Hand-over after the visit to the university flight laboratory

They study hovering animals and want a flapping-wing, bird-like micro robot that students can fly indoors between tracking cameras. They will fit it to their own flight room and test bench. They expect to take 20 a year.

What they need:
- It takes off from the floor and stands unaided on a slope of 5 degrees.
- It hovers, with thrust at least 1.2 times its weight, and steers about two axes.
- Flying mass is at most 30 g. With its wings shut it stands in a case 310 x 165 x 300 mm high inside.
- It runs for five minutes on one of their cells. Rating is 3.7 V and 6.7 W at full thrust.
- The cell is fixed, because they own the chargers: lithium polymer, 200 mAh, 5.3 g, 42 mm long. The pouch is 12 x 6 mm. The last 8 mm is a hard head of 12.6 x 6.6 mm, with a two-pole socket in its end. Protection opens at 4 A. Students must change it without tools.
- The cameras need three flat patches of at least 10 x 12 mm, well apart.
- Drive and wings come off as one unit with hand tools, for thrust tests.
- The motor stops if the radio signal is lost.
- The room is at 15 to 30 °C and 30 to 70% humidity. Fits must hold over that range.

Money: they can pay for about 900 euros of parts and labour per craft. One-off costs must stay under 3,000 euros in all, as the grant covers one year at a time.

We are a small maker of light research craft, with the usual bench, machining, cutting and printing equipment. Outside suppliers can do moulding, casting, pressing, composites, springs, gears and electronics.

**Design reasoning**

**What 30 grams leaves**

The cell takes 5.3 g. A 13 mm outrunner takes 3.1 g and two of the smallest servos 3.4 g. That leaves about 18 g for everything else. A second motor would cost a tenth of the whole craft, so one motor must drive all the wings.

The case is 310 mm wide, so I take a span of 280 mm. Two wing pairs that each swing 50 degrees sweep two sectors of 100 degrees, or 0.034 m². At 30 g and 1.2 times the weight the thrust is 0.35 N. Ideal power is 0.35^1.5 / √(2 x 1.2 x 0.034) = 0.72 W. I estimate a mean crank torque of 24 mN m at 15.4 beats a second, which is 2.3 W. The wings then need to be about a third as good as ideal.

**Two straight spars that cross**

Four separate wings would need four roots and four links. Instead, each wing pair shares one straight 1 mm carbon D-spar, 280 mm long, that rocks like a seesaw. The two spars rock in opposite directions, so the wings open to an X and clap shut on both sides, and the reactions on the body largely cancel. Two links drive them.

The wings are PET film, 23 µm thick, hemmed round the spars. Four of them, with their hems, have 0.044 m² of film, or 1.4 g. Carbon ribs of 0.5 mm lie under tapes and stop short of the spars, so the film bends there and the wing pitches under air load. No pitch mechanism is needed.

**From 19,700 rpm to 924**

15.4 Hz is 924 rpm at the cranks. The motor makes 7,000 rpm per volt, or 25,900 rpm unloaded at 3.7 V, so I aim at about three quarters of that. A single stage with a 9-tooth pinion at module 0.3 would need a wheel 58 mm across. Two stages, 9:32 and 8:48, give 21.3:1 within a 15 mm crank gear. The second crank gear meshes with the first, so the wings cannot lose their timing.

Peak crank torque is estimated at 59 mN m, or 2.8 mN m at the motor. At 1.36 mN m per ampere that is 2.0 A before friction losses, against the motor's 3 A. The tooth force on the crank gear is 59 / 7.2 = 8.2 N. On 3 mm of acetal that gives about 22 MPa at the root. The small pinions are brass, with a profile shift of 0.55 because 8 and 9 teeth would otherwise be undercut.

**A bearing inside the gear**

Each crank pin sees about 29.5 / 3 = 9.8 N, overhung behind its two bearings. With the rear bearing in a flat frame, the link would sit 8.9 mm from it on a span of 4.2 mm. The bearing would carry 31 N and the 1 mm shaft 890 MPa.

So the crank gear is dished, and a nose on the ring frame carries the bearing into it. The distance falls to 5.2 mm and the span grows to 7.9 mm. The bearing now carries 16 N, by estimate up to about 20 N at the worst crank angle, and the hardened shaft about 500 MPa. The 20 N is still close to the static rating of a 1 x 3 x 1 bearing, to be confirmed with its supplier.

**Hinges that bend**

Pinned wing roots would add play that grows with 15 beats a second. I use two nylon plates, one behind the other, with a neck 0.5 mm thick for each wing base. A steel pin joins the eyes of both plates, and the link pulls between them, so two necks share each load. A 3 mm crank throw on a 7.4 mm arm gives the 50 degrees.

The price is strain. If only the 1.46 mm parallel part bends, it is 0.25 x 0.873 / 1.46 = 15%; if the fillets share the bend, nearer 11%. The necks will take a set, so the plates are wear parts. Moulding them would spend the one-off budget, so they are milled from sheet already conditioned to room humidity. The layshaft's rear bearing sits in the front plate. Its seat is reamed to 2.96 mm, so that it still grips when damp swells the plate.

**A drive that slides off a square tube**

The fuselage is a 2 mm square carbon tube, 200 mm long and 1 g. A round tube would need keys to hold the wings and tail in line. Frames and hinge plates have broached square seats that push onto it, and sleeves space them. An M1 nut on a stud in the nose draws the stack against a bonded collar. To remove drive and wings, undo that nut, pull the motor plug and peel the root tapes from their tongue.

The two frames are glass-filled nylon, half as dense as aluminium. They can be milled, reamed and tapped from plate.

**Two flaps in one place**

The craft stands on its tail. Placing the rudder behind the elevator would add 40 mm to the 272 mm height and miss the 300 mm case. So both hinge at the same height and pass through each other. The rudder's tongue, 26 mm in radius, swings in a window of 28.5 mm in the elevator, and the elevator's bridge swings in a notch in the rudder. The surfaces are 1 mm foam, laser-cut, with carbon rods at the edges and tape hinges.

At full thrust the wake is about 4.4 m/s, or 12 Pa. On a 162 x 40 mm flap that is 0.075 N and about 1.5 mN m. At full deflection the linkage halves this at the servo, which is rated at 2.5 mN m and stalls at 7.4. A 7 mm arm turning 49 degrees moves the 10.6 mm horn lever through 30.

**Cell, boards and wires**

The cell snaps into a printed cradle from the back, below the wings, and its plug is the main switch. The speed controller lies beside the tube near the motor, so the three phase wires stay short. A pair of 0.8 mm wires carries the 1.8 A of full thrust and 3.5 A at most, which is 0.5 A under the 4 A at which the cell's protection opens. The receiver is bought, with failsafe, and feeds both servos. Power and receiver leads are tied to the tube.

**Processes for 20 a year**

Nothing has its own mould or press tool. Frames, plates, links and crank gears are milled, small gears hobbed, the fittings on the tube resin-printed, the spar sockets printed in nylon, and foam and film laser-cut. Motor, servos, bearings, shafts and receiver are stock items; the speed controller is our own board, made outside.

**Order of work**

1. Press bearings into the frames and front hinge plate, and wheel and pinion onto the layshaft.
2. Close the ring frame over the shafts, press on the crank gears as mirror images, and screw on the motor.
3. Add hinge plates, links and the post nut.
4. Bond the fittings to the fuselage in a jig, push on the drive and tighten the nose nut.
5. Bond the spars, slide on the wings and tape the roots.
6. Fit tail, servos, pushrods, receiver and cell.

**Check against the brief**

- Case: met, 280 x 146 x 272 mm with wings shut, in 310 x 165 x 300 mm.
- Mass: not shown yet. The design figure is 26.2 g against 30 g, to be confirmed by weighing. A heavier foam would bring it to about 29 g before wires, and the limit could then be missed, so the foam's density must be specified.
- Take-off, hover and thrust: to be tested. The estimate is 0.39 N, 1.5 times the weight.
- Five minutes: to be tested. 0.74 Wh / 6.7 W = 6.6 minutes at full power to an empty cell.
- 3.7 V, 6.7 W: the design rating, to be measured. The cranks take 2.3 W; the other 4.4 W of losses and electronics isn't worked out.
- Steering: to be tested in flight. Both flaps travel 30 degrees each way.
- Standing: to be tested, as it stands on the flaps and the unpowered servos must hold them centred. With the centre of mass 176 mm up and the nearest tipping edge 54 mm out, it would tip at about 17 degrees.
- Cell change: met, no tools. The estimated 7 N to insert is to be tested.
- Patches: met, three of 12 x 14 mm against 10 x 12 mm, on the tail tips, their centres 100 mm apart or more.
- Removable drive: not fully met. The two sleeves on the fuselage are then loose and must be held to the plates, and the nose nut stands so close to the motor that it needs a thin open spanner.
- Stop on lost signal: to be tested.
- Humidity: to be tested on the press fits. Swelling of 0.5% moves a hinge plate's post hole 0.11 mm from its square seat, against 0.02 mm of play, so that hole must become a slot.
- Cost: not costed. Both sums, against 900 euros a craft and 3,000 euros one-off, are due before release. Stock drive parts and the absence of moulds serve it.

Weak spots still open:
- Hinge life is unknown until plates have been run to failure. Five minutes are about 4,600 bends at 11 to 15% strain, so the necks must first be made longer or thinner.
- The rudder pushrod buckles at about 1.7 N, and a stalled servo at full throw pushes with 1.6 N, so it will bow in a stall. It needs 0.6 mm wire, good for about 3.5 N, and wider holes.
- The nylon under the post nut keeps no preload, so the nut is only snug and relies on threadlocker. A metal bush through each plate should carry the clamping; it isn't in the model yet.

design.py (build123d, millimetres) builds the pieces and their assembly, and ends with product, the parts list, where each made piece names the folder of its shop programs. Its other words: bodies: what moves as one, the first standing still; joins: how the copies of a body hold; joints: a tree, each at 0 in the pose drawn; flexible: thin and springy; loops: pins that close a linkage; couples: gears, screws, belts and cables; cables: drawn only; order: each copy with the way it comes from, and how far; show: about six seconds of the product at work; slings: cloth or cord fast to two bodies; in_place: wound, tied or threaded where it sits; limbs: a latch, tab or flap that bends as part of its piece; yearly: how many are made in a year; spec: the ratings, loads, sizes and flows of such a product; drives: what moves each axis; balances: it walks, flies, swims or balances. Part 1 of 2:

FILE: design.py
import math

from build123d import *


# Airframe. It stands on its tail: z runs to the nose, x along the span, +y to the back.
SPAN = 280
ROOT_CHORD = 89
TIP_CHORD = 62
WING_TO_TAIL = 98.5
TAIL_SPAN = 162
FIN_SPAN = 146
FIXED_CHORD = 26
FLAP_CHORD = 40
TAIL_TOP = FLAP_CHORD + FIXED_CHORD
WING_BOTTOM = TAIL_TOP + WING_TO_TAIL
WING_TOP = WING_BOTTOM + ROOT_CHORD
FUSELAGE_LENGTH = 200
FUSELAGE_SIDE = 2
FUSELAGE_BORE = 1
FUSELAGE_CORNER = 0.15
FUSELAGE_SEAT, SEAT_MOUTH = 2.02, 2.8  # broached square, a push fit on the tube, and its countersink
CRUSH_R, CRUSH_PITCH = 0.2, 1.2  # ribs that square a printed fitting on the tube
STUD_D, STUD_PITCH, STUD_LENGTH, STUD_CLEAR = 1, 0.25, 12, 1.1  # M1; its nut draws the drive against the fuselage collar
NOSE_NUT, POST_NUT = (2.5, 0.8), (4, 1)  # DIN 934 M1 and ISO 4035 M2: across flats, height
SLIP = 0.2  # play of a bonded seat that is printed or laser-cut
INSIDE_R = 0.55  # inside corners of milled plates

# Gears
MODULE = 0.3
PRESSURE_ANGLE = 20
BACKLASH = 0.03
SHIFT, TIP_CUT = 0.55, 0.25  # in modules: the two pinions are shifted clear of undercut, and their tips are cut back to a land of 0.12
MOTOR_TEETH, WHEEL_TEETH, PINION_TEETH, CRANK_TEETH = 9, 32, 8, 48
MOTOR_PINION_WIDTH = 2
WHEEL_WIDTH = 1.2
PINION_WIDTH, PINION_HUB = 4.5, 0.2
CRANK_WIDTH, GEAR_GAP = 3, 0.3  # greased; 22 MPa at the tooth root under the peak torque
DISH_R, GEAR_WALL = 5.9, 0.8  # the crank gear is dished toward the nose
HUB_D, HUB_LENGTH = 1.7, 1  # hubs and spacers bear on the inner rings only
PIN_D, PIN_CHAMFER = 1, 0.1  # hardened precision shafts, g5: a push fit in the bearings
LAYSHAFT_LENGTH, CRANK_SHAFT_LENGTH, CRANK_PIN_LENGTH, ROCKER_PIN_LENGTH = 10, 13, 6, 11
BRASS_BORE = 0.99  # reamed, pressed on the pin with retaining compound
PLASTIC_BORE = 0.98  # reamed, pressed on the pin
RUNNING_BORE = 1.05
BEARING_D, BEARING_WIDTH = 3, 1  # ball bearing 681
BALL_CIRCLE_R, BALL_R = 0.95, 0.25
SEAT_D = 2.98  # reamed, the outer ring is pressed in
NYLON_SEAT_D = 2.96  # still grips when damp air swells the hinge plate by 0.5%
BEARING_SPACER_D = 2.96  # stands in the seats of both frames and lines them up
LEAD_IN, FINE_LEAD_IN = 0.2, 0.1
BEARING_LIP_D = 2.3  # the shoulder bears on the outer ring only

# Gearbox, seen from the nose
CRANK_X, CRANK_Y = MODULE * CRANK_TEETH / 2, -7
MOTOR_Y = -8.4
POST_Y = -21.6
POST_D, POST_WALL, POST_LENGTH = 2, 0.7, 20.5
POST_PITCH, POST_THREAD = 0.4, 2.5  # M2 at its tail end
POST_HOLE = 2.02  # reamed
SLEEVE_D, SLEEVE_BORE = 2.8, 2.05
FUSELAGE_SLEEVE_D, FUSELAGE_SLEEVE_BORE = 4.2, 2.8
SCREW_CIRCLE_R = 8.6
SCREW_D, SCREW_CLEAR, SCREW_PITCH = 1.6, 1.7, 0.35  # M1.6
LONG_SCREW, SHORT_SCREW = 8, 4  # ISO 4762
FRAME_THICK, RING_THICK = 3.2, 3
NOSE_R, NOSE_LENGTH = 2, 3.7  # carries the rear crank bearing into the gear's hub, close to the link
WEB_THICK = 1.8
WEB_WIDTH = 1.2
BOSS_R = 2.3
EAR_R = 2.2
GABLE = 0.5, 0.4
LUG_R = 1.8
LIP_THICK = 0.5
FRONT_SEAT_DEPTH, RING_SEAT_DEPTH = FRAME_THICK - LIP_THICK, RING_THICK + NOSE_LENGTH - LIP_THICK
SQUARE_DEPTH, CHIP_ROOM = 2.1, 0.2  # the fuselage's blind seat in the front frame
MOTOR_BORE = 3.8
MOTOR_RING_R = 3
HOOP_Y, HOOP_R, HOOP_WALL = -13.2, 8.9, 1
SHELF_R, SHELF_THICK, SHELF_END = 6.3, 0.8, -8.4
BAR_Y, BAR_WIDTH = -5.5, 1.4

# Crank-rockers and nylon hinges
THROW = 3
CRANK_BOSS_D, CRANK_STUB_D, PIN_ROOM_R = 2.8, 2, 1.1
LINK_LENGTH = 14.6
LINK_THICK, LINK_WIDTH, EYE_D, LINK_GAP = 1.6, 1.3, 2.4, 0.5
END_PLAY = 0.1
COLLAR_D, COLLAR_LENGTH = 2, 0.7
PLATE_THICK = 3
PLATE_GAP = 3
NECK_X, NECK_Y = 5, 10.5
NECK_GAP, NECK_THICK, NECK_R = 2.5, 0.5, 0.52  # the neck is parallel for about 1.5, between its fillets, and unloaded with the wings shut
ROCKER = 7.4
TOWER_TOP, TOWER_SHOULDER = 11.3, 9.3
STEM_WIDTH = 2.6
TOWER_WINDOW = ((1, 4.4), 0.55), ((1.7, 8.8), 1.25)
ARM_WINDOW = (9.6, 10.6), (10.8, 10.7)
BASE_X, BASE_LENGTH, BASE_HEIGHT = 11, 9.5, 5.4
SLOT_WIDTH, SLOT_PITCH, SLOT_WALL = 1.1, 1.6, 0.6  # slots are as wide as the smallest cutter
SHORT_SLOT = (BASE_LENGTH - 3 * SLOT_WALL) / 2
SOCKET_LENGTH, SOCKET_WIDTH = 9, 2.8
LASHING_THICK, LASHING_WIDTH, LASHING_X = 0.15, 1.5, 2.8  # ten turns of thread at each end of the socket

# Wings
SPAR = 1  # D section
SPAR_Y = 14
FILM = 0.023
ROOT_NOTCH, NOTCH_R = 17, 2
HEM_LAP, HEM_ANGLE, HEM_GLUE, FOLD_R = 3, 45, 0.02, 0.4
ROOT_GAP, ROOT_LAP = 9, 5  # the roots stay apart at full stroke
PLEAT_X, PLEAT_ANGLE = 2, 45  # the root tape's slack: 2.5 a side, of which the stroke takes up 1.8
RIB_TAPE_FOOT, RIB_TAPE_ANGLE = 2, 50
SHORT_RIB_TAPE, LONG_RIB_TAPE, OUTER_TAPE_START = 78, 84, 7
RIB_D = 0.5
RIB_X, RIB_GAP, RIB_FORK = 56, 1.5, 1.2
INNER_RIB_TIP_X, OUTER_RIB_TIP_X = 64, 138
PITCH_RANGE = 23

# Tail
FOAM = 1
SWEEP = 6
HINGE_GAP = 0.8
EDGE_ROD_D = 0.8
TAPE, TAPE_WIDTH = 0.025, 8
MARKER_WIDTH, MARKER_HEIGHT, MARKER_THICK = 12, 14, 0.1
WINDOW_R, WINDOW_ANGLE, WINDOW_MOUTH = 28.5, 38, 2
TONGUE_R, TONGUE_ANGLE, NOTCH_HALF = 26, 52, 42
BRACE_X, BRACE_Z, BRACE_LENGTH = 18, 25, 33
RUDDER_SPAR = 130  # carries the horn's torque across the notch to both halves
HORN_OFFSET, HORN_THICK, HORN_TAB, HORN_TOP = 14.1, 1.2, 11, 37.5
HORN_EYE_D, HORN_PROUD = 2.6, 0.8
HUB_BOSS_D, HUB_HEIGHT, HUB_REACH, HUB_SLOT = 5.4, 8, 8, 3.5
WIRE_D, WIRE_BEND_R, WIRE_OFFSET, WIRE_LEG = 0.5, 0.8, 12.5, 3.8
WIRE_HOLE = 0.55
KEEPER_D, KEEPER_LENGTH = 1.5, 1.2
TAIL_RANGE, SERVO_RANGE = 30, 49

# Servos, cell and boards
SERVO_LENGTH, SERVO_THICK, SERVO_HEIGHT = 13.5, 6.2, 16
SERVO_BACK, SERVO_SHAFT, SERVO_ARM = -6.5, 3.4, 7
ELEVATOR_SERVO_Z, RUDDER_SERVO_Z = 81.6, 98.6
CELL_THICK, CELL_WIDTH, CELL_LENGTH, CELL_HEAD = 6, 12, 42, 8
CELL_X, CELL_Y, CELL_Z = -3, 15, 105
CELL_CORNER, HEAD_CORNER, CELL_SKIN = 1.2, 0.8, 0.3
CELL_PLAY, CELL_END_PLAY = 0.1, 0.3  # the cradle doesn't pinch the pouch
CRADLE_DROP, CRADLE_SPINE, JAW_THICK, JAW_ROOT = 9, 3, 1.3, 1.8
POUCH_CLIP, HEAD_CLIP, CRADLE_ARM = 3, 5, 3  # heights
BARB, BARB_LAND, BARB_HOLD, BARB_LEAD, JAW_FLARE = 0.8, 0.3, 60, 30, 0.7  # the cell snaps in with about 7 N and pulls out at its head with 8
FLOOR_REACH, ROOF_REACH, STOP_THICK, STOP_RAMP = 6, 3.3, 1.6, 1  # the cell's end stops
BRACKET_HEIGHT, BRACKET_WIDTH, BRACKET_THICK = 3, 6, 1.2
FITTING_WALL = 0.8
POST_COLLAR, POST_ARM, POST_ARM_WIDTH, TONGUE_WIDTH, TONGUE_HEIGHT = 4, 2, 2, 3, 8
PLUG_THICK, PLUG_WIDTH, PLUG_DEPTH, PLUG_GRIP, PLUG_FIT = 2.4, 4.2, 3, 1, 0.04
HEADER_WALL, HEADER_LENGTH, HEADER_START, HEADER_PIN = 0.5, 4, 9, 0.6  # the motor's socket on the controller
CONTROLLER_WIDTH, CONTROLLER_LENGTH, CONTROLLER_THICK, CONTROLLER_Z = 6, 24, 0.8, 217
CONTROLLER_CORNER, PAD_HOLE, PAD_PITCH, PAD_END = 1, 0.65, 1.5, 10.6
HEADER_HOLE = HEADER_PIN + 0.2  # plated, with room for the solder
SHRINK_WALL, SHRINK_ROOM, SHRINK_LENGTH = 0.2, 2.7, 8
POWER_WIRE, PHASE_WIRE, SIGNAL_WIRE = 0.8, 0.6, 0.5
TIE_Z, TIE_THICK, TIE_WIDTH = 197, 0.3, 1.5
LEAD_SLEEVE = (-4, -2.4, 131), (-11.5, -1, 126)
RECEIVER_WIDTH, RECEIVER_LENGTH, RECEIVER_THICK = 9, 14, 0.8
RECEIVER_X, RECEIVER_Z, SOCKET_PITCH, PLUG_SOCKET_HIGH = 3, 127, 4, 4.2

# Motor
MOTOR_D, MOTOR_FLANGE, MOTOR_BASE, MOTOR_CAN, MOTOR_CAP = 13, 0.8, 3.6, 5, 1.4
LUG_ANGLES = 30, 150, 270


def crossing(a, ra, b, rb):
    """The point ra from a and rb from b, on the right of the way from a to b."""
    span = math.dist(a, b)
    turn = math.atan2(b[1] - a[1], b[0] - a[0]) - math.acos((ra**2 + span**2 - rb**2) / (2 * ra * span))
    return a[0] + ra * math.cos(turn), a[1] + ra * math.sin(turn)


def heading(a, b):
    return math.degrees(math.atan2(b[1] - a[1], b[0] - a[0]))


def polar(origin, radius, angle):
    return origin[0] + radius * math.cos(math.radians(angle)), origin[1] + radius * math.sin(math.radians(angle))


def left(point):
    return (-point[0], *point[1:])


def meshed(centre, teeth, turn, other_centre, other_teeth):
    """The turn at which the other gear has a gap for this gear's tooth."""
    line = heading(centre, other_centre)
    return line + 180 + (0.5 + (line - turn) * teeth / 360 % 1) * 360 / other_teeth


# Places of the shafts and pins; the wings are shut at the cranks' outer dead centre
CRANK, MOTOR, POST, NECK = (CRANK_X, CRANK_Y), (0, MOTOR_Y), (0, POST_Y), (NECK_X, NECK_Y)
LAY = crossing(MOTOR, MODULE * (MOTOR_TEETH + WHEEL_TEETH) / 2, CRANK, MODULE * ((PINION_TEETH + CRANK_TEETH) / 2 + SHIFT))
EYE = crossing(CRANK, LINK_LENGTH + THROW, NECK, ROCKER)
EYE_OPEN = crossing(CRANK, LINK_LENGTH - THROW, NECK, ROCKER)
STROKE = heading(NECK, EYE) - heading(NECK, EYE_OPEN)
CRANK_ANGLE = heading(CRANK, EYE)
CRANK_PIN = polar(CRANK, THROW, CRANK_ANGLE)
TIMING = 90 / CRANK_TEETH  # the pin stands a quarter pitch off a tooth, so one gear serves both sides
GEAR_PIN = polar((0, 0), THROW, -TIMING)
RIGHT_SCREW, LEFT_SCREW, CHIN_SCREW = (polar(MOTOR, SCREW_CIRCLE_R, angle) for angle in LUG_ANGLES)
CRANK_TURN = CRANK_ANGLE + TIMING
LAY_TURN = meshed(CRANK, CRANK_TEETH, CRANK_TURN, LAY, PINION_TEETH)
MOTOR_TURN = meshed(LAY, WHEEL_TEETH, LAY_TURN, MOTOR, MOTOR_TEETH)

# Heights of the undersides
FRONT_SPAR_Z = WING_TOP - SPAR / 2
FRONT_PLATE_TOP = FRONT_SPAR_Z - SOCKET_WIDTH / 2
FRONT_PLATE_Z = FRONT_PLATE_TOP - PLATE_THICK
REAR_PLATE_Z = FRONT_PLATE_Z - PLATE_GAP - PLATE_THICK
REAR_SPAR_Z = FRONT_SPAR_Z - PLATE_GAP - PLATE_THICK
CRANK_GEAR_TOP = FRONT_PLATE_TOP + GEAR_GAP + CRANK_WIDTH
RING_FRAME_Z = CRANK_GEAR_TOP + GEAR_GAP
RING_PAD = RING_FRAME_Z - FRONT_PLATE_TOP - PLATE_GAP
FRONT_FRAME_Z = RING_FRAME_Z + RING_THICK
MOTOR_Z = FRONT_FRAME_Z + FRAME_THICK
FUSELAGE_Z = FRONT_FRAME_Z + SQUARE_DEPTH - 2 * END_PLAY - FUSELAGE_LENGTH
STUD_Z = MOTOR_Z + NOSE_NUT[1] + 2 * STUD_PITCH - STUD_LENGTH
REAR_CRANK_BEARING_Z = FRONT_FRAME_Z - RING_SEAT_DEPTH
FRONT_CRANK_BEARING_Z = FRONT_FRAME_Z + FRONT_SEAT_DEPTH - BEARING_WIDTH
SPACER_Z = REAR_CRANK_BEARING_Z + BEARING_WIDTH
SPACER_LENGTH = FRONT_CRANK_BEARING_Z - END_PLAY - SPACER_Z
LINK_Z = FRONT_PLATE_Z - LINK_GAP - LINK_THICK
CRANK_GEAR_Z = LINK_Z + LINK_THICK + END_PLAY
CRANK_GEAR_HEIGHT = CRANK_GEAR_TOP - CRANK_GEAR_Z
CUP_FLOOR = RING_FRAME_Z - NOSE_LENGTH - GEAR_GAP - CRANK_GEAR_Z
CRANK_STUB_TOP = REAR_CRANK_BEARING_Z - CRANK_GEAR_Z
REAR_LAY_BEARING_Z = FRONT_PLATE_TOP - BEARING_WIDTH
PINION_Z = FRONT_PLATE_TOP + END_PLAY + PINION_HUB  # the layshaft floats by the end play at each bearing
WHEEL_Z = PINION_Z + PINION_WIDTH
FRONT_LAY_BEARING_Z = WHEEL_Z + WHEEL_WIDTH + HUB_LENGTH + END_PLAY
LAY_SEAT_DEPTH = FRONT_LAY_BEARING_Z + BEARING_WIDTH - FRONT_FRAME_Z
MOTOR_PINION_Z = WHEEL_Z + (WHEEL_WIDTH - MOTOR_PINION_WIDTH) / 2
NOTCH_Z = REAR_PLATE_Z - 1.6

# Ribs: they fork behind the rear spar; on the front wings the inner one runs on up to the hem
RIB_Z = REAR_SPAR_Z - SPAR / 2 - RIB_GAP
INNER_RIB = (RIB_X, RIB_Z), (INNER_RIB_TIP_X, WING_BOTTOM + RIB_D)
LONG_RIB = polar(INNER_RIB[0], FRONT_SPAR_Z - REAR_SPAR_Z, heading(*INNER_RIB[::-1])), INNER_RIB[1]
OUTER_RIB = (RIB_X + RIB_FORK, RIB_Z), (OUTER_RIB_TIP_X, WING_TOP - TIP_CHORD + RIB_D)
INNER_RIB_LENGTH, LONG_RIB_LENGTH, OUTER_RIB_LENGTH = (math.floor(math.dist(*line)) for line in (INNER_RIB, LONG_RIB, OUTER_RIB))

# Tail heights and rod lengths
FIXED_BOTTOM, FLAP_TOP = FLAP_CHORD + HINGE_GAP / 2, FLAP_CHORD - HINGE_GAP / 2
LAP_Z = (FIXED_BOTTOM + FUSELAGE_Z) / 2
HINGE_OFFSET = FOAM / 2 + TAPE / 2
SERVO_OFFSET = (FUSELAGE_SIDE + SERVO_THICK) / 2
ROD_OFFSET = SERVO_OFFSET + SERVO_ARM
EDGE_ROD_START = 1.5
TAIL_EDGE_ROD, FIN_EDGE_ROD = TAIL_SPAN / 2 - EDGE_ROD_START, FIN_SPAN / 2 - EDGE_ROD_START
TIP_ROD = 39
RUDDER_ROD = FIN_SPAN / 2 - NOTCH_HALF
TAPE_LENGTH = 52
TAPE_X = 44
FUSELAGE_HOLE = FUSELAGE_SIDE + SLIP
COLLAR_SIDE = FUSELAGE_HOLE + 2 * FITTING_WALL
CONTROLLER_X = -(FUSELAGE_SIDE + CONTROLLER_WIDTH) / 2
CONTROLLER_Y = 0.3
PHASE_PADS = [(k * PAD_PITCH, PAD_END) for k in (-1, 0, 1)]
CELL_PADS = [(k * PAD_PITCH, PAD_PITCH - PAD_END) for k in (0, 1)]  # plus, minus
RECEIVER_PADS = [(k * PAD_PITCH, -PAD_END) for k in (-1, 0, 1)]  # throttle, plus, minus
HEAD_THICK, HEAD_WIDTH = CELL_THICK + 2 * CELL_SKIN, CELL_WIDTH + 2 * CELL_SKIN
HEADER_HEIGHT = PLUG_THICK + 2 * HEADER_WALL

UP = (Align.CENTER, Align.CENTER, Align.MIN)
DOWN = (Align.CENTER, Align.CENTER, Align.MAX)


def tip_radius(teeth, shift=0.0):
    return MODULE * (teeth / 2 + 1 + shift - (TIP_CUT if shift > 0 else 0))


def teeth_sketch(teeth, shift=0.0):
    """Involute spur gear with a tooth on +x."""
    pressure = math.radians(PRESSURE_ANGLE)
    pitch = MODULE * teeth / 2
    base, tip, root = pitch * math.cos(pressure), tip_radius(teeth, shift), pitch - MODULE * (1.25 - shift)
    thickness = MODULE * (math.pi / 2 + 2 * shift * math.tan(pressure)) - BACKLASH

    def half(radius):
        roll = math.acos(min(base / radius, 1))
        return math.degrees(thickness / (2 * pitch) + math.tan(pressure) - pressure - math.tan(roll) + roll)

    start = max(base, root)
    flank = [start, (start + tip) / 2, tip]
    with BuildSketch(mode=Mode.PRIVATE) as gear:
        with BuildLine():
            for k in range(teeth):
                middle, step = 360 * k / teeth, 360 / teeth
                for side in (-1, 1):
                    ThreePointArc([polar((0, 0), r, middle + side * half(r)) for r in flank])
                    if start > root:
                        Line([polar((0, 0), r, middle + side * half(start)) for r in (root, start)])
                ThreePointArc([polar((0, 0), tip, middle + side * half(tip)) for side in (-1, 0, 1)])
                ThreePointArc([polar((0, 0), root, middle + a) for a in (half(start), step / 2, step - half(start))])
        make_face()
    return gear.sketch


def bar_sketch(a, b, width):
    """A bar with round ends from a to b."""
    with BuildSketch(mode=Mode.PRIVATE) as bar:
        with Locations(((a[0] + b[0]) / 2, (a[1] + b[1]) / 2)):
            SlotCenterToCenter(math.dist(a, b), width, rotation=heading(a, b))
    return bar.sketch


def filleted(sketch, radius=INSIDE_R):
    """The sketch with all its inside corners rounded, as a cutter leaves them."""
    face, corners = sketch.face(), []
    for vertex in face.vertices():
        at = Vector(vertex)
        ways = [(e % 0) if (e @ 0 - at).length < 1e-5 else -(e % 1) for e in face.edges() if not e.is_closed and min((e @ 0 - at).length, (e @ 1 - at).length) < 1e-5]
        if len(ways) == 2 and (ways[0] + ways[1]).length > 0.05 and not face.is_inside(at + (ways[0] + ways[1]).normalized() * 0.02):
            corners.append(vertex)
    return face.fillet_2d(radius, corners)


def led_in_hole(diameter, lead_in=LEAD_IN, depth=CRANK_SHAFT_LENGTH):
    """A hole with a 45 degree lead-in at z = 0, running down from there."""
    with BuildPart(mode=Mode.PRIVATE) as hole:
        Cylinder(diameter / 2, depth, align=DOWN)
        Cone(diameter / 2, diameter / 2 + lead_in, lead_in, align=DOWN)
    return hole.part


def from_behind(centre):
    return Location((*centre, 0), (180, 0, 0))


def fuselage_seat(depth):
    """A square seat, broached from a pilot hole, with its countersink; the tube comes from behind."""
    with BuildPart(mode=Mode.PRIVATE) as seat:
        Box(FUSELAGE_SEAT, FUSELAGE_SEAT, depth, align=UP)
        Cylinder(FUSELAGE_SIDE / 2, depth + CHIP_ROOM, align=UP)
        Cone(SEAT_MOUTH / 2, FUSELAGE_SIDE / 2, (SEAT_MOUTH - FUSELAGE_SIDE) / 2, align=UP)
    return seat.part


def fuselage_hole(depth):
    """A printed seat with a lead-in at z = 0. Eight crush ribs square it on the tube, and the glue lies between them."""
    ribs = FUSELAGE_SIDE + 2 * CRUSH_R
    with BuildPart(mode=Mode.PRIVATE) as hole:
        with BuildSketch():
            RectangleRounded(FUSELAGE_HOLE, FUSELAGE_HOLE, FUSELAGE_CORNER)
            for pitches in ((ribs, CRUSH_PITCH), (CRUSH_PITCH, ribs)):
                with GridLocations(*pitches, 2, 2):
                    Circle(CRUSH_R, mode=Mode.SUBTRACT)
        extrude(amount=-depth)
        with BuildSketch():
            Rectangle(FUSELAGE_HOLE + 2 * LEAD_IN, FUSELAGE_HOLE + 2 * LEAD_IN)
        extrude(amount=-2 * LEAD_IN, taper=45)
    return hole.part


def folded_section(legs, angles, radii):
    """Film that starts along +x: straight legs, with a bend of that angle and inner radius between each two."""
    with BuildSketch(mode=Mode.PRIVATE) as section:
        with BuildLine():
            run = Line((0, 0), (legs[0], 0))
            for leg, angle, radius in zip(legs[1:], angles, radii):
                bend = JernArc(run @ 1, run % 1, radius + FILM / 2, angle)
                run = Line(bend @ 1, bend @ 1 + (bend % 1) * leg)
        trace(line_width=FILM)
    return section.sketch


def folded_tape(folds, length):
    """Lies on z = 0 about the y axis, from y = 0 to its length."""
    section = folded_section(*folds)
    with BuildPart() as tape:
        with BuildSketch(Plane.XZ):
            with Locations((-section.bounding_box().center().X, FILM / 2)):
                add(section)
        extrude(amount=-length)
    return tape.part


def sheet(outline, thickness):
    with BuildPart() as part:
        extrude(outline, amount=thickness / 2, both=True)
    return part.part


# ---- Gearbox


def front_frame_pads():
    """What stands behind the web: the bearing bosses with their screw lugs, the gable and the chin."""
    with BuildSketch(mode=Mode.PRIVATE) as chin:
        add(bar_sketch(LAY, left(LAY), 2 * BOSS_R))
        add(bar_sketch((0, LAY[1]), POST, 2 * LUG_R))
    with BuildSketch(mode=Mode.PRIVATE) as pads:
        add(filleted(chin.sketch))
        with Locations(Location((0, 0), 270)):
            Circle(BOSS_R)
        for side in (tuple, left):
            add(bar_sketch(side(CRANK), side(RIGHT_SCREW), 2 * EAR_R))
    return pads.sketch


def front_frame_outline():
    """The spider: a ring round the motor shaft, with struts to the bearings, the gable and the chin."""
    with BuildSketch(mode=Mode.PRIVATE) as spider:
        add(front_frame_pads())
        with Locations(Location(MOTOR, 90)):
            Circle(MOTOR_RING_R)
        for side in (tuple, left):
            for a, b in ((RIGHT_SCREW, GABLE), ((CRANK_X, CRANK_Y + 0.2), MOTOR), (CRANK, (LAY[0] + WEB_WIDTH, LAY[1]))):
                add(bar_sketch(side(a), side(b), WEB_WIDTH))
        add(bar_sketch((0, 0), MOTOR, WEB_WIDTH))
        add(bar_sketch(MOTOR, (0, LAY[1]), 2 * EAR_R))
        face = spider.face()
    with BuildSketch(mode=Mode.PRIVATE) as rounded:
        add(filleted(Face(face.outer_wire())))
        for window in face.inner_wires():
            add(Face(window.offset_2d(-INSIDE_R).offset_2d(INSIDE_R)), mode=Mode.SUBTRACT)
        with Locations(MOTOR):
            Circle(MOTOR_BORE / 2, mode=Mode.SUBTRACT)
    return rounded.sketch


def make_front_frame():
    with BuildPart() as frame:
        with BuildSketch(Plane.XY.offset(FRAME_THICK - WEB_THICK)):
            add(front_frame_outline())
        extrude(amount=WEB_THICK)
        with BuildSketch():
            add(front_frame_pads())
        extrude(amount=FRAME_THICK - WEB_THICK)
        add(fuselage_seat(SQUARE_DEPTH), mode=Mode.SUBTRACT)
        Hole(STUD_CLEAR / 2)
        for centre, depth in ((CRANK, FRONT_SEAT_DEPTH), (left(CRANK), FRONT_SEAT_DEPTH), (LAY, LAY_SEAT_DEPTH)):
            with Locations(from_behind(centre)):
                Hole(BEARING_LIP_D / 2)
                add(led_in_hole(SEAT_D, depth=depth), mode=Mode.SUBTRACT)
        with Locations(from_behind(left(LAY))):
            add(led_in_hole(SEAT_D, depth=LAY_SEAT_DEPTH), mode=Mode.SUBTRACT)  # the spare seat stays blind and empty
        with Locations(RIGHT_SCREW, LEFT_SCREW):
            Hole(SCREW_CLEAR / 2)
        with Locations(CHIN_SCREW):
            Hole(SCREW_D / 2)  # M1.6
        with Locations(from_behind(POST)):
            add(led_in_hole(POST_HOLE), mode=Mode.SUBTRACT)
    return frame.part


def ring_frame_outline():
    """The hoop round the brass wheel, its cross bar and the gable."""
    with BuildSketch(mode=Mode.PRIVATE) as hoop:
        with Locations((0, HOOP_Y)):
            Circle(HOOP_R)
            Circle(SHELF_R, mode=Mode.SUBTRACT)
        with Locations((0, SHELF_END)):
            Rectangle(2 * HOOP_R, 2 * HOOP_R, align=(Align.CENTER, Align.MIN), mode=Mode.SUBTRACT)
        Circle(BOSS_R)
        with Locations(POST):
            Circle(LUG_R)
        for side in (tuple, left):
            add(bar_sketch(side(CRANK), side(RIGHT_SCREW), 2 * EAR_R))
            add(bar_sketch(side(RIGHT_SCREW), side(GABLE), WEB_WIDTH))
        add(bar_sketch((-CRANK_X, BAR_Y), (CRANK_X, BAR_Y), BAR_WIDTH))
        add(bar_sketch((0, 0), (0, BAR_Y), WEB_WIDTH))
    return filleted(hoop.sketch)


def wheel_room():
    with BuildSketch(mode=Mode.PRIVATE) as room:
        with Locations((0, HOOP_Y)):
            Circle(HOOP_R - HOOP_WALL)
        with Locations((0, CRANK_Y)):
            Rectangle(2 * HOOP_R, 2 * HOOP_R, align=(Align.CENTER, Align.MIN), mode=Mode.SUBTRACT)
        for side in (tuple, left):
            add(bar_sketch(side(CRANK), side(RIGHT_SCREW), 2 * EAR_R), mode=Mode.SUBTRACT)
        with Locations(POST):
            Circle(LUG_R, mode=Mode.SUBTRACT)
        fillet(room.vertices().filter_by(lambda v: v.Y < SHELF_END), INSIDE_R)
    return room.sketch


def ring_frame_pads():
    """What stands behind the hoop: the ears, and the faces that the sleeves bear on."""
    with BuildSketch(mode=Mode.PRIVATE) as pads:
        Circle(BOSS_R)
        with Locations(POST):
            Circle(LUG_R)
        for side in (tuple, left):
            add(bar_sketch(side(CRANK), side(RIGHT_SCREW), 2 * EAR_R))
    return pads.sketch


def make_ring_frame():
    with BuildPart() as frame:
        with BuildSketch():
            add(ring_frame_outline())
        extrude(amount=RING_THICK)
        with BuildSketch(Plane.XY.offset(SHELF_THICK)):
            add(wheel_room())
        extrude(amount=RING_THICK, mode=Mode.SUBTRACT)
        extrude(ring_frame_pads(), amount=-RING_PAD)
        with Locations(CRANK, left(CRANK)):
            Cylinder(NOSE_R, NOSE_LENGTH, align=DOWN)
        with Locations((0, 0, -RING_PAD)):
            add(fuselage_seat(RING_PAD + RING_THICK), mode=Mode.SUBTRACT)
        with Locations((*CRANK, RING_THICK), (*left(CRANK), RING_THICK)):
            Hole(BEARING_LIP_D / 2)
            add(led_in_hole(SEAT_D, depth=RING_SEAT_DEPTH), mode=Mode.SUBTRACT)
        with Locations(RIGHT_SCREW, LEFT_SCREW):
            Hole(SCREW_D / 2)  # M1.6
        with Locations((*POST, RING_THICK)):
            add(led_in_hole(POST_HOLE), mode=Mode.SUBTRACT)
    return frame.part


def tube(outside, bore, length):
    with BuildPart() as part:
        with BuildSketch():
            Circle(outside / 2)
            Circle(bore / 2, mode=Mode.SUBTRACT)
        extrude(amount=length)
    return part.part


def bush(outside, bore, length):
    with BuildPart() as part:
        Cylinder(outside / 2, length, align=UP)
        with Locations((0, 0, length)):
            add(led_in_hole(bore, FINE_LEAD_IN), mode=Mode.SUBTRACT)
    return part.part


def rod(diameter, length):
    with BuildPart() as part:
        Cylinder(diameter / 2, length, align=UP)
    return part.part


def make_post():
    """Bonded in the front frame; the end at z = 0 is threaded M2."""
    with BuildPart() as post:
        Cylinder(POST_D / 2, POST_LENGTH, align=UP)
        chamfer(post.edges().sort_by(Axis.Z)[0], LEAD_IN)
        Hole(POST_D / 2 - POST_WALL)
    return post.part


def make_post_sleeve():
    return bush(SLEEVE_D, SLEEVE_BORE, PLATE_GAP)


def make_fuselage_sleeve():
    return bush(FUSELAGE_SLEEVE_D, FUSELAGE_SLEEVE_BORE, PLATE_GAP)


def make_crank_spacer():
    """Bonded on the crank shaft between its inner rings: it holds the shaft both ways and stiffens the span."""
    return bush(HUB_D, RUNNING_BORE, SPACER_LENGTH)


def make_bearing_spacer():
    """Stands between the outer rings of a crank."""
    return bush(BEARING_SPACER_D, BEARING_LIP_D, SPACER_LENGTH)


def make_pin_collar():
    return bush(COLLAR_D, BRASS_BORE, COLLAR_LENGTH)


def dowel(length):
    with BuildPart() as pin:
        Cylinder(PIN_D / 2, length, align=UP)
        chamfer(pin.edges().filter_by(GeomType.CIRCLE), PIN_CHAMFER)
    return pin.part


def make_motor_pinion():
    with BuildPart() as pinion:
        extrude(teeth_sketch(MOTOR_TEETH, SHIFT), amount=MOTOR_PINION_WIDTH)
        with Locations((0, 0, MOTOR_PINION_WIDTH)):
            add(led_in_hole(BRASS_BORE, FINE_LEAD_IN), mode=Mode.SUBTRACT)
    return pinion.part


def make_lay_wheel():
    with BuildPart() as wheel:
        extrude(teeth_sketch(WHEEL_TEETH, -SHIFT), amount=WHEEL_WIDTH)
        Cylinder(HUB_D / 2, WHEEL_WIDTH + HUB_LENGTH, align=UP)
        with Locations((0, 0, WHEEL_WIDTH + HUB_LENGTH)):
            add(led_in_hole(BRASS_BORE, FINE_LEAD_IN), mode=Mode.SUBTRACT)
    return wheel.part


def make_lay_pinion():
    with BuildPart() as pinion:
        extrude(teeth_sketch(PINION_TEETH, SHIFT), amount=PINION_WIDTH)
        Cylinder(HUB_D / 2, PINION_HUB, align=DOWN)
        with Locations(Pos(0, 0, -PINION_HUB) * from_behind((0, 0))):
            add(led_in_hole(BRASS_BORE, FINE_LEAD_IN), mode=Mode.SUBTRACT)
    return pinion.part


def cup_outline(wall=0.0):
    """The hollow in the crank gear's hub: room for the frame's nose, and a bay for the crank pin."""
    big, small = NOSE_R + GEAR_GAP + wall, PIN_ROOM_R + wall
    lean = math.degrees(math.acos((big - small) / THROW))
    with BuildSketch(mode=Mode.PRIVATE) as cup:
        with Locations(Location((0, 0), -TIMING)):
            Circle(big)
        with Locations(Location(GEAR_PIN, 180 - TIMING)):
            Circle(small)
        Polygon(polar((0, 0), big, -lean - TIMING), polar(GEAR_PIN, small, -lean - TIMING), polar(GEAR_PIN, small, lean - TIMING), polar((0, 0), big, lean - TIMING), align=None)
    return cup.sketch


def make_crank_gear():
    """Dished, so that the rear bearing sits 5.2 from the link on a span of 7.9: it takes 20 N at the peak torque, and the shaft 500 MPa."""
    web = CRANK_GEAR_HEIGHT - CRANK_WIDTH
    with BuildPart() as gear:
        with BuildSketch(Plane.XY.offset(web)):
            add(teeth_sketch(CRANK_TEETH))
        extrude(amount=CRANK_WIDTH)
        with BuildSketch(Plane.XY.offset(CUP_FLOOR - GEAR_WALL)):
            add(cup_outline(GEAR_WALL))
        extrude(amount=web - CUP_FLOOR + GEAR_WALL)
        extrude(bar_sketch((0, 0), GEAR_PIN, CRANK_BOSS_D), amount=CUP_FLOOR - GEAR_WALL)
        with Locations((0, 0, web + GEAR_WALL)):
            Cylinder(DISH_R, CRANK_WIDTH, align=UP, mode=Mode.SUBTRACT)
        with BuildSketch(Plane.XY.offset(CUP_FLOOR)):
            add(cup_outline())
        extrude(amount=CRANK_WIDTH, mode=Mode.SUBTRACT)
        Cylinder(CRANK_STUB_D / 2, CRANK_STUB_TOP, align=UP)  # stops on the inner ring
        with Locations((0, 0, CRANK_STUB_TOP), from_behind(GEAR_PIN)):
            add(led_in_hole(PLASTIC_BORE, FINE_LEAD_IN), mode=Mode.SUBTRACT)
    return gear.part


def link_outline():
    with BuildSketch(mode=Mode.PRIVATE) as link:
        with Locations((0, 0), (LINK_LENGTH, 0)):
            Circle(EYE_D / 2)
        Rectangle(LINK_LENGTH, LINK_WIDTH, align=(Align.MIN, Align.CENTER))
    return filleted(link.sketch)


def make_link():
    with BuildPart() as link:
        with BuildSketch():
            add(link_outline())
        extrude(amount=LINK_THICK)
        with Locations((0, 0, LINK_THICK), (LINK_LENGTH, 0, LINK_THICK)):
            add(led_in_hole(RUNNING_BORE, FINE_LEAD_IN), mode=Mode.SUBTRACT)
    return link.part


def hinge_plate_outline():
    """Tower and stem, a neck on each shoulder, and a slotted wing base with its eye on each neck."""
    inner, outer = NECK_X - NECK_GAP / 2, NECK_X + NECK_GAP / 2
    base_start, base_bottom = BASE_X - BASE_LENGTH / 2, SPAR_Y - BASE_HEIGHT / 2
    with BuildSketch(mode=Mode.PRIVATE) as plate:
        Polygon((0, 0), (STEM_WIDTH / 2, 0), (inner, TOWER_SHOULDER), (inner, TOWER_TOP), (0, TOWER_TOP), align=None)
        with Locations(NECK):
            Rectangle(NECK_GAP, NECK_THICK)
        with Locations((BASE_X, SPAR_Y)):
            RectangleRounded(BASE_LENGTH, BASE_HEIGHT, 1)
        Polygon((outer, TOWER_SHOULDER + 0.3), (EYE[0], EYE[1] - 1), polar(EYE, EYE_D / 2, 0), (EYE[0] + EYE_D / 2, base_bottom + 1), (base_start, base_bottom + 1), align=None)
        with Locations(EYE):
            Circle(EYE_D / 2)
        with Locations((BASE_X, SPAR_Y + SLOT_PITCH)):
            SlotOverall(BASE_LENGTH - 2 * SLOT_WALL, SLOT_WIDTH, mode=Mode.SUBTRACT)
        with Locations((BASE_X, SPAR_Y - SLOT_PITCH / 2)), GridLocations(SHORT_SLOT + SLOT_WALL, SLOT_PITCH, 2, 2):
            SlotOverall(SHORT_SLOT, SLOT_WIDTH, mode=Mode.SUBTRACT)
        add(bar_sketch(*ARM_WINDOW, SLOT_WIDTH), mode=Mode.SUBTRACT)
        with BuildSketch(mode=Mode.SUBTRACT):
            for centre, radius in TOWER_WINDOW:
                with Locations(centre):
                    Circle(radius)
            make_hull()
        mirror(about=Plane.YZ)
        add(bar_sketch((0, 0), POST, STEM_WIDTH))
        add(bar_sketch(LAY, (0, LAY[1]), 2 * BOSS_R))
        Circle(BOSS_R)
        with Locations(POST):
            Circle(LUG_R)
    return filleted(plate.sketch, NECK_R)


def make_hinge_plate():
    with BuildPart() as plate:
        with BuildSketch():
            add(hinge_plate_outline())
        extrude(amount=PLATE_THICK)
        add(fuselage_seat(PLATE_THICK), mode=Mode.SUBTRACT)
        with Locations((*LAY, PLATE_THICK)):
            Hole(BEARING_LIP_D / 2)
            add(led_in_hole(NYLON_SEAT_D, FINE_LEAD_IN, BEARING_WIDTH), mode=Mode.SUBTRACT)
        with Locations((*EYE, PLATE_THICK), (*left(EYE), PLATE_THICK)):
            add(led_in_hole(PLASTIC_BORE, FINE_LEAD_IN), mode=Mode.SUBTRACT)
        with Locations((*POST, PLATE_THICK)):
            add(led_in_hole(POST_HOLE), mode=Mode.SUBTRACT)
    return plate.part


# ---- Wings


def spar_section(size):
    """D section with its nose toward +y."""
    with BuildSketch(mode=Mode.PRIVATE) as section:
        Circle(size / 2)
        Rectangle(size, size / 2, align=(Align.CENTER, Align.MAX))
    return section.sketch


def make_spar():
    with BuildPart() as spar:
        with BuildSketch(Plane.YZ):
            add(spar_section(SPAR))
        extrude(amount=SPAN / 2, both=True)
    return spar.part


def socket_section():
    with BuildSketch(mode=Mode.PRIVATE) as section:
        with Locations((0, SOCKET_WIDTH / 2)):
            Circle(SOCKET_WIDTH / 2)
        Rectangle(SOCKET_WIDTH, SOCKET_WIDTH / 2, align=(Align.CENTER, Align.MIN))
    return section.sketch


def make_spar_socket():
    """A sleeve that is closed round the spar; two pegs go right through the wing base's middle slots."""
    with BuildPart() as socket:
        with BuildSketch(Plane.YZ):
            add(socket_section())
            with Locations((0, SOCKET_WIDTH / 2)):
                add(spar_section(SPAR + SLIP), mode=Mode.SUBTRACT)
        extrude(amount=SOCKET_LENGTH / 2, both=True)
        with Locations(Pos(SOCKET_LENGTH / 2, 0, SOCKET_WIDTH / 2) * Rot(0, 90, 0)):
            Cone(SPAR / 2, SPAR / 2 + 2 * LEAD_IN, 2 * LEAD_IN, align=DOWN, mode=Mode.SUBTRACT)
        with BuildSketch():
            with GridLocations(SHORT_SLOT + SLOT_WALL, 0, 2, 1):
                SlotOverall(SHORT_SLOT - SLIP, SLOT_WIDTH - SLIP)
        extrude(amount=-PLATE_THICK)
    return socket.part


def make_lashing():
    """Thread wound over the socket and through the outer slots, round the ribs and the peg between them."""
    top, foot = SOCKET_WIDTH / 2, SLOT_PITCH - SLOT_WIDTH / 2
    with BuildSketch() as bound:
        add(socket_section())
        Polygon((-foot, -PLATE_THICK), (foot, -PLATE_THICK), (top, 0), (-top, 0), align=None)
    with BuildPart() as lashing:
        with BuildSketch(Plane.YZ):
            add(bound.sketch)
            offset(amount=LASHING_THICK)
            add(bound.sketch, mode=Mode.SUBTRACT)
        extrude(amount=LASHING_WIDTH / 2, both=True)
    return lashing.part


def film_outline(top):
    """One wing, flat; x runs along the spar, y is the height. The notch clears the hinge plates."""
    with BuildSketch(mode=Mode.PRIVATE) as wing:
        Polygon((ROOT_GAP, WING_BOTTOM), (INNER_RIB_TIP_X + 1, WING_BOTTOM), (SPAN / 2, WING_TOP - TIP_CHORD), (SPAN / 2, top), (ROOT_NOTCH, top), (ROOT_NOTCH, NOTCH_Z), (ROOT_GAP, NOTCH_Z), align=None)
        fillet(wing.vertices().filter_by(lambda v: abs(v.X - ROOT_NOTCH) + abs(v.Y - NOTCH_Z) < 0.1), NOTCH_R)
    return wing.sketch


def hem_folds(hand):
    """From the spar's back, round its nose and in again to a lap that is bonded on the film, under the ribs' roots."""
    slope = math.radians(HEM_ANGLE)
    slant = (SPAR - HEM_GLUE - (2 * FOLD_R + FILM) * (1 - math.cos(slope))) / math.sin(slope)
    return (SPAR / 2, SPAR / 2, slant, HEM_LAP), (hand * 180, hand * HEM_ANGLE, -hand * HEM_ANGLE), (SPAR / 2, FOLD_R, FOLD_R)


def film(spar_z, hand):
    with BuildPart() as wing:
        extrude(film_outline(spar_z - SPAR / 2), amount=FILM / 2, both=True)
        with BuildSketch(Plane.YZ.offset(ROOT_NOTCH)):
            with Locations((spar_z - SPAR / 2, 0)):
                add(folded_section(*hem_folds(hand)))
        extrude(amount=SPAN / 2 - ROOT_NOTCH, dir=(1, 0, 0))
    return wing.part


def make_front_film():
    return film(FRONT_SPAR_Z, 1)


def make_rear_film():
    return film(REAR_SPAR_Z, -1)


def root_folds():
    """A lap on each wing, a flat on the tongue."""
    slope = math.radians(PLEAT_ANGLE)
    slant = ((ROOT_GAP - PLEAT_X) / 2 - (2 * FOLD_R + FILM) * math.sin(slope)) / math.cos(slope)
    return (ROOT_LAP, slant, slant, 2 * PLEAT_X, slant, slant, ROOT_LAP), 2 * (PLEAT_ANGLE, -2 * PLEAT_ANGLE, PLEAT_ANGLE), 6 * (FOLD_R,)


def make_root_tape():
    """Joins two wings into a sheet that folds to a V."""
    return folded_tape(root_folds(), NOTCH_Z - WING_BOTTOM)


def rib_folds():
    """A foot on each side of the rib, and a ridge over it."""
    slope = math.radians(RIB_TAPE_ANGLE)
    slant = ((RIB_D - FILM) / 2 + (RIB_D + FILM) / 2 * math.cos(slope) - (FOLD_R + FILM / 2) * (1 - math.cos(slope))) / math.sin(slope)
    return (RIB_TAPE_FOOT, slant, slant, RIB_TAPE_FOOT), (RIB_TAPE_ANGLE, -2 * RIB_TAPE_ANGLE, RIB_TAPE_ANGLE), (FOLD_R, RIB_D / 2, FOLD_R)


def make_short_rib_tape():
    return folded_tape(rib_folds(), SHORT_RIB_TAPE)


def make_long_rib_tape():
    return folded_tape(rib_folds(), LONG_RIB_TAPE)


def make_long_rib():
    return rod(RIB_D, LONG_RIB_LENGTH)


def make_inner_rib():
    return rod(RIB_D, INNER_RIB_LENGTH)


def make_outer_rib():
    return rod(RIB_D, OUTER_RIB_LENGTH)


# ---- Fuselage and its fittings


def make_fuselage():
    with BuildPart() as fuselage:
        with BuildSketch():
            RectangleRounded(FUSELAGE_SIDE, FUSELAGE_SIDE, FUSELAGE_CORNER)
            Circle(FUSELAGE_BORE / 2, mode=Mode.SUBTRACT)
        extrude(amount=FUSELAGE_LENGTH)
        for end in (fuselage.faces().sort_by(Axis.Z)[0], fuselage.faces().sort_by(Axis.Z)[-1]):
            chamfer(end.outer_wire().edges(), FINE_LEAD_IN)
    return fuselage.part


def make_fuselage_collar():
    """The shoulder that the drive is drawn against."""
    with BuildPart() as collar:
        with BuildSketch():
            RectangleRounded(FUSELAGE_SLEEVE_D, FUSELAGE_SLEEVE_D, 1)
        extrude(amount=-POST_COLLAR)
        add(fuselage_hole(POST_COLLAR), mode=Mode.SUBTRACT)
    return collar.part


def make_servo_bracket():
    """A collar with a lug, which the servo's end is bonded against."""
    with BuildPart() as bracket:
        with BuildSketch():
            RectangleRounded(COLLAR_SIDE, COLLAR_SIDE, 1)
        extrude(amount=BRACKET_HEIGHT)
        with BuildSketch():
            with Locations((0, SERVO_OFFSET)):
                RectangleRounded(BRACKET_WIDTH, SERVO_THICK - 2 * LEAD_IN, 1)
        extrude(amount=BRACKET_THICK)
        with Locations((0, 0, BRACKET_HEIGHT)):
            add(fuselage_hole(BRACKET_HEIGHT), mode=Mode.SUBTRACT)
    return bracket.part


def make_wing_post():
    """Carries the tongue on which the roots of both films are bonded."""
    with BuildPart() as post:
        with BuildSketch():
            RectangleRounded(COLLAR_SIDE, COLLAR_SIDE, 1)
        extrude(amount=-POST_COLLAR)
        with BuildSketch(Plane.YZ):
            Polygon((0, 0), (0, -POST_COLLAR), (COLLAR_SIDE / 2, -POST_COLLAR), (SPAR_Y, -POST_ARM), (SPAR_Y, 0), align=None)
        extrude(amount=POST_ARM_WIDTH / 2, both=True)
        with Locations((0, SPAR_Y, -POST_ARM)):
            Box(TONGUE_WIDTH, SPAR + 2 * FILM, POST_ARM + TONGUE_HEIGHT, align=UP)
        add(fuselage_hole(POST_COLLAR), mode=Mode.SUBTRACT)
    return post.part


def clip_outline(thick, width, corner):
    """Two jaws round a section of the cell, open to the back, with flared mouths and barbs behind its corners."""
    side, front, tip = thick / 2 + CELL_PLAY, -width / 2 - CELL_PLAY, thick / 2 - BARB
    hold = math.radians(BARB_HOLD)

    def catch(x):
        return x, width / 2 - corner + (corner + CELL_PLAY - (x - thick / 2 + corner) * math.cos(hold)) / math.sin(hold)

    land = catch(tip)[1] + BARB_LAND
    mouth = land + (side + JAW_FLARE - tip) / math.tan(math.radians(BARB_LEAD))
    with BuildSketch(mode=Mode.PRIVATE) as clip:
        Polygon((0, front - JAW_ROOT), (side + JAW_THICK, front - JAW_ROOT), (side + JAW_THICK, mouth), (side + JAW_FLARE, mouth), (tip, land), catch(tip), catch(side), (side, front), (0, front), align=None)
        mirror(about=Plane.YZ)
        fillet(clip.vertices().group_by(Axis.Y)[0], JAW_THICK)
        fillet(clip.vertices().group_by(Axis.Y)[2], corner - CELL_PLAY)
    return clip.sketch


def make_cell_cradle():
    """A spine on two arms. The cell snaps in from the back, between a floor and a roof; one clip takes its head, the other steadies the pouch."""
    front, roof = CELL_Y - HEAD_WIDTH / 2 - CELL_PLAY, CELL_LENGTH + CELL_END_PLAY
    back = front - JAW_THICK
    clips = (CRADLE_DROP, POUCH_CLIP, CELL_THICK, CELL_WIDTH, CELL_CORNER), (roof - HEAD_CLIP, HEAD_CLIP, HEAD_THICK, HEAD_WIDTH, HEAD_CORNER)
    with BuildPart() as cradle:
        with BuildSketch(Plane.YZ.offset(CELL_X)):
            Polygon((back, -STOP_THICK), (front + FLOOR_REACH, -STOP_THICK), (front + FLOOR_REACH, -STOP_RAMP), (front + FLOOR_REACH - 2 * STOP_RAMP, 0), (front, 0), (front, roof),
                    (front + ROOF_REACH - STOP_RAMP, roof), (front + ROOF_REACH, roof + STOP_RAMP), (front + ROOF_REACH, roof + STOP_THICK), (back, roof + STOP_THICK), align=None)
        extrude(amount=CRADLE_SPINE / 2, both=True)
        for z, height, thick, width, corner in clips:
            with BuildSketch(Plane.XY.offset(z)):
                with Locations((CELL_X, CELL_Y)):
                    add(clip_outline(thick, width, corner))
            extrude(amount=height)
            with BuildSketch(Plane.XY.offset(z)):
                RectangleRounded(COLLAR_SIDE, COLLAR_SIDE, 1)
                add(bar_sketch((0, 0), (CELL_X, back), POST_ARM_WIDTH))
            extrude(amount=CRADLE_ARM)
            with Locations((0, 0, z + CRADLE_ARM)):
                add(fuselage_hole(CRADLE_ARM), mode=Mode.SUBTRACT)
    return cradle.part


def make_tail_hub():
    """Sits on the fuselage and straddles the four leading edges."""
    with BuildPart() as hub:
        Cylinder(HUB_BOSS_D / 2, HUB_HEIGHT, align=UP)
        chamfer(hub.edges().sort_by(Axis.Z)[-1], 0.5)
        with BuildSketch():
            with PolarLocations(0, 2, angular_range=180):
                SlotOverall(HUB_REACH * 2, FOAM + SLIP + 2 * FITTING_WALL)
        extrude(amount=HUB_SLOT + FITTING_WALL)
        with BuildSketch():
            with PolarLocations(0, 2, angular_range=180):
                Rectangle(HUB_REACH * 2, FOAM + SLIP)
        extrude(amount=HUB_SLOT, mode=Mode.SUBTRACT)
        with Locations((0, 0, HUB_HEIGHT)):
            add(fuselage_hole(HUB_HEIGHT), mode=Mode.SUBTRACT)
    return hub.part


# ---- Tail; the foam lies in its own x-y plane, with y the height above the floor


def fixed_outline(span, lap_from, lap_to):
    top = TAIL_TOP - EDGE_ROD_D
    with BuildSketch(mode=Mode.PRIVATE) as surface:
        Polygon((-span / 2, FIXED_BOTTOM), (span / 2, FIXED_BOTTOM), (span / 2, top - SWEEP), (0, top), (-span / 2, top - SWEEP), align=None)
        with Locations((0, FUSELAGE_Z)):
            Rectangle(FUSELAGE_HOLE, FIXED_CHORD, align=(Align.CENTER, Align.MIN), mode=Mode.SUBTRACT)
        with Locations((0, lap_from)):
            Rectangle(FOAM + SLIP, lap_to - lap_from, align=(Align.CENTER, Align.MIN), mode=Mode.SUBTRACT)
    return surface.sketch

def elevator_outline():
    """The rudder's tongue swings through the window."""
    hinge = (0, FLAP_CHORD)
    corner = polar(hinge, WINDOW_R, WINDOW_ANGLE - 90)
    with BuildSketch(mode=Mode.PRIVATE) as surface:
        with Locations((0, RIB_D)):
            Rectangle(TAIL_SPAN - 2 * RIB_D, FLAP_TOP - RIB_D, align=(Align.CENTER, Align.MIN))
        with BuildLine():
            Polyline(corner, (WINDOW_MOUTH, FLAP_TOP), (-WINDOW_MOUTH, FLAP_TOP), left(corner))
            ThreePointArc(left(corner), polar(hinge, WINDOW_R, -90), corner)
        make_face(mode=Mode.SUBTRACT)
        with Locations((HORN_OFFSET, HORN_TOP + SLIP / 2)):
            Rectangle(HORN_THICK + SLIP, HORN_TAB + SLIP, align=(Align.CENTER, Align.MAX), mode=Mode.SUBTRACT)
    return surface.sketch


def rudder_outline():
    """The elevator's bridge swings through the notch."""
    hinge = (0, FLAP_CHORD)
    corner = polar(hinge, TONGUE_R, TONGUE_ANGLE - 90)
    with BuildSketch(mode=Mode.PRIVATE) as surface:
        with Locations((0, RIB_D)):
            Rectangle(FIN_SPAN - 2 * RIB_D, FLAP_TOP - RIB_D, align=(Align.CENTER, Align.MIN))
        with BuildLine():
            Polyline(corner, (NOTCH_HALF, RIB_D), (-NOTCH_HALF, RIB_D), left(corner))
            ThreePointArc(left(corner), polar(hinge, TONGUE_R, -90), corner)
        make_face(mode=Mode.SUBTRACT)
        with Locations((HORN_OFFSET, HORN_TOP + SLIP / 2)):
            Rectangle(HORN_THICK + SLIP, HORN_TAB + SLIP, align=(Align.CENTER, Align.MAX), mode=Mode.SUBTRACT)
    return surface.sketch


def make_stabiliser():
    return sheet(fixed_outline(TAIL_SPAN, FIXED_BOTTOM, LAP_Z), FOAM)


def make_fin():
    return sheet(fixed_outline(FIN_SPAN, LAP_Z, FUSELAGE_Z), FOAM)


def make_elevator():
    return sheet(elevator_outline(), FOAM)


def make_rudder():
    return sheet(rudder_outline(), FOAM)


def make_hinge_tape():
    with BuildPart() as tape:
        Box(TAPE_LENGTH, TAPE_WIDTH, TAPE)
    return tape.part


def make_marker():
    with BuildPart() as marker:
        Box(MARKER_WIDTH, MARKER_HEIGHT, MARKER_THICK)
    return marker.part


def make_stabiliser_edge():
    return rod(EDGE_ROD_D, TAIL_EDGE_ROD)


def make_fin_edge():
    return rod(EDGE_ROD_D, FIN_EDGE_ROD)


def make_elevator_edge():
    return rod(RIB_D, TAIL_SPAN)


def make_rudder_edge():
    return rod(RIB_D, RUDDER_ROD)


def make_tip_rod():
    return rod(RIB_D, TIP_ROD)


def make_rudder_spar():
    return rod(EDGE_ROD_D, RUDDER_SPAR)


def make_brace():
    return rod(RIB_D, BRACE_LENGTH)


def horn_outline():
    """x stands off the foam's middle, y is the height; the tab goes through the foam."""
    face, tab, foot, eye = FOAM / 2, -FOAM / 2 - HORN_PROUD, HORN_TOP - HORN_TAB, (ROD_OFFSET, FLAP_CHORD)
    with BuildSketch(mode=Mode.PRIVATE) as horn:
        Polygon((tab, foot), (face + 1, foot), (eye[0] + 0.7, eye[1] - 1), (eye[0], eye[1] + 1), (face + 1, HORN_TOP), (tab, HORN_TOP), align=None)
        with Locations(eye):
            Circle(HORN_EYE_D / 2)
    return filleted(horn.sketch)


def make_horn():
    with BuildPart() as horn:
        with BuildSketch():
            add(horn_outline())
        extrude(amount=HORN_THICK)
        with Locations((ROD_OFFSET, FLAP_CHORD)):
            Hole(WIRE_HOLE / 2)
    return horn.part


def pushrod(length):
    """Wire with a leg toward +x at each end."""
    with BuildPart() as wire:
        with BuildLine(Plane.XZ):
            FilletPolyline((WIRE_LEG, 0), (0, 0), (0, length), (WIRE_LEG, length), radius=WIRE_BEND_R)
        with BuildSketch(Plane.YZ.offset(WIRE_LEG)):
            Circle(WIRE_D / 2)
        sweep()
    return wire.part


def make_elevator_pushrod():
    return pushrod(ELEVATOR_SERVO_Z - FLAP_CHORD)


def make_rudder_pushrod():
    return pushrod(RUDDER_SERVO_Z - FLAP_CHORD)


def make_keeper():
    return bush(KEEPER_D, WIRE_HOLE, KEEPER_LENGTH)


def make_controller_board():
    with BuildPart() as board:
        with BuildSketch():
            RectangleRounded(CONTROLLER_WIDTH, CONTROLLER_LENGTH, CONTROLLER_CORNER)
            with Locations(*CELL_PADS, *RECEIVER_PADS):
                Circle(PAD_HOLE / 2, mode=Mode.SUBTRACT)
            with Locations(*PHASE_PADS):
                Circle(HEADER_HOLE / 2, mode=Mode.SUBTRACT)
        extrude(amount=CONTROLLER_THICK)
    return board.part


# ---- Bought parts


def make_layshaft():
    return dowel(LAYSHAFT_LENGTH)


def make_crank_shaft():
    return dowel(CRANK_SHAFT_LENGTH)


def make_crank_pin():
    return dowel(CRANK_PIN_LENGTH)


def make_rocker_pin():
    return dowel(ROCKER_PIN_LENGTH)


def make_nose_stud():
    return rod(STUD_D, STUD_LENGTH)


def nut(thread, flats, height):
    with BuildPart() as part:
        Cylinder(flats * 0.6, height, align=UP)
        chamfer(part.edges().filter_by(GeomType.CIRCLE), flats * 0.06)
        with BuildSketch():
            RegularPolygon(flats / 2, 6, major_radius=False)
            Circle(thread / 2, mode=Mode.SUBTRACT)
        extrude(amount=height, mode=Mode.INTERSECT)
    return part.part


def make_nose_nut():
    return nut(STUD_D, *NOSE_NUT)


def make_post_nut():
    return nut(POST_D, *POST_NUT)


def make_inner_ring():
    with BuildPart() as ring:
        add(tube(1.6, PIN_D, BEARING_WIDTH))
        with Locations((0, 0, BEARING_WIDTH / 2)):
            Torus(BALL_CIRCLE_R, BALL_R)  # the row of balls
    return ring.part


def make_outer_ring():
    with BuildPart() as ring:
        Cylinder(BEARING_D / 2, BEARING_WIDTH, align=UP)
        chamfer(ring.edges().filter_by(GeomType.CIRCLE), 0.05)
        Hole(0.83)
        with Locations((0, 0, 0), (0, 0, BEARING_WIDTH)):
            Cylinder(1.15, 0.2, mode=Mode.SUBTRACT)  # the balls lie below the faces
        with Locations((0, 0, BEARING_WIDTH / 2)):
            Torus(BALL_CIRCLE_R, BALL_R + 0.03, mode=Mode.SUBTRACT)
    return ring.part


def screw(length):
    """ISO 4762, M1.6."""
    head_d, key, socket = 3, 1.5, 0.9
    with BuildPart() as part:
        Cylinder(head_d / 2, SCREW_D, align=UP)
        chamfer(part.edges().sort_by(Axis.Z)[-1], 0.15)
        with BuildSketch(Plane.XY.offset(SCREW_D)):
            RegularPolygon(key / 2, 6, major_radius=False)
        extrude(amount=-socket, mode=Mode.SUBTRACT)
        Cylinder(SCREW_D / 2, length, align=DOWN)
        chamfer(part.edges().sort_by(Axis.Z)[0], 0.2)
    return part.part


def make_long_screw():
    return screw(LONG_SCREW)


def make_short_screw():
    return screw(SHORT_SCREW)


def make_motor_base():
    with BuildPart() as base:
        with BuildSketch():
            Circle(MOTOR_D / 2 - 0.5)
            for angle in LUG_ANGLES:
                add(bar_sketch((0, 0), polar((0, 0), SCREW_CIRCLE_R, angle), 2 * LUG_R))
            with PolarLocations(SCREW_CIRCLE_R, 3, LUG_ANGLES[0]):
                Circle(SCREW_CLEAR / 2, mode=Mode.SUBTRACT)
        extrude(amount=MOTOR_FLANGE)
        Cylinder(MOTOR_D / 2 - 0.2, MOTOR_BASE, align=UP)
        Cylinder(1.8, MOTOR_BASE + MOTOR_CAN - 0.3, align=UP)  # bearing tube
        Hole(PIN_D / 2 + 0.02)
    return base.part


def make_motor_windings():
    with BuildPart() as windings:
        with BuildSketch(Plane.XY.offset(MOTOR_BASE + 0.4)):
            Circle(2.6)
            with PolarLocations(3.6, 9):
                RectangleRounded(2.8, 1.9, 0.7)
            Circle(1.8, mode=Mode.SUBTRACT)
        extrude(amount=MOTOR_CAN - 0.8)
    return windings.part


def make_motor_can():
    with BuildPart() as can:
        with BuildSketch(Plane.XY.offset(MOTOR_BASE + 0.3)):
            Circle(MOTOR_D / 2)
            Circle(5.2, mode=Mode.SUBTRACT)  # inside of the magnets
        extrude(amount=MOTOR_CAN - 0.3)
    return can.part
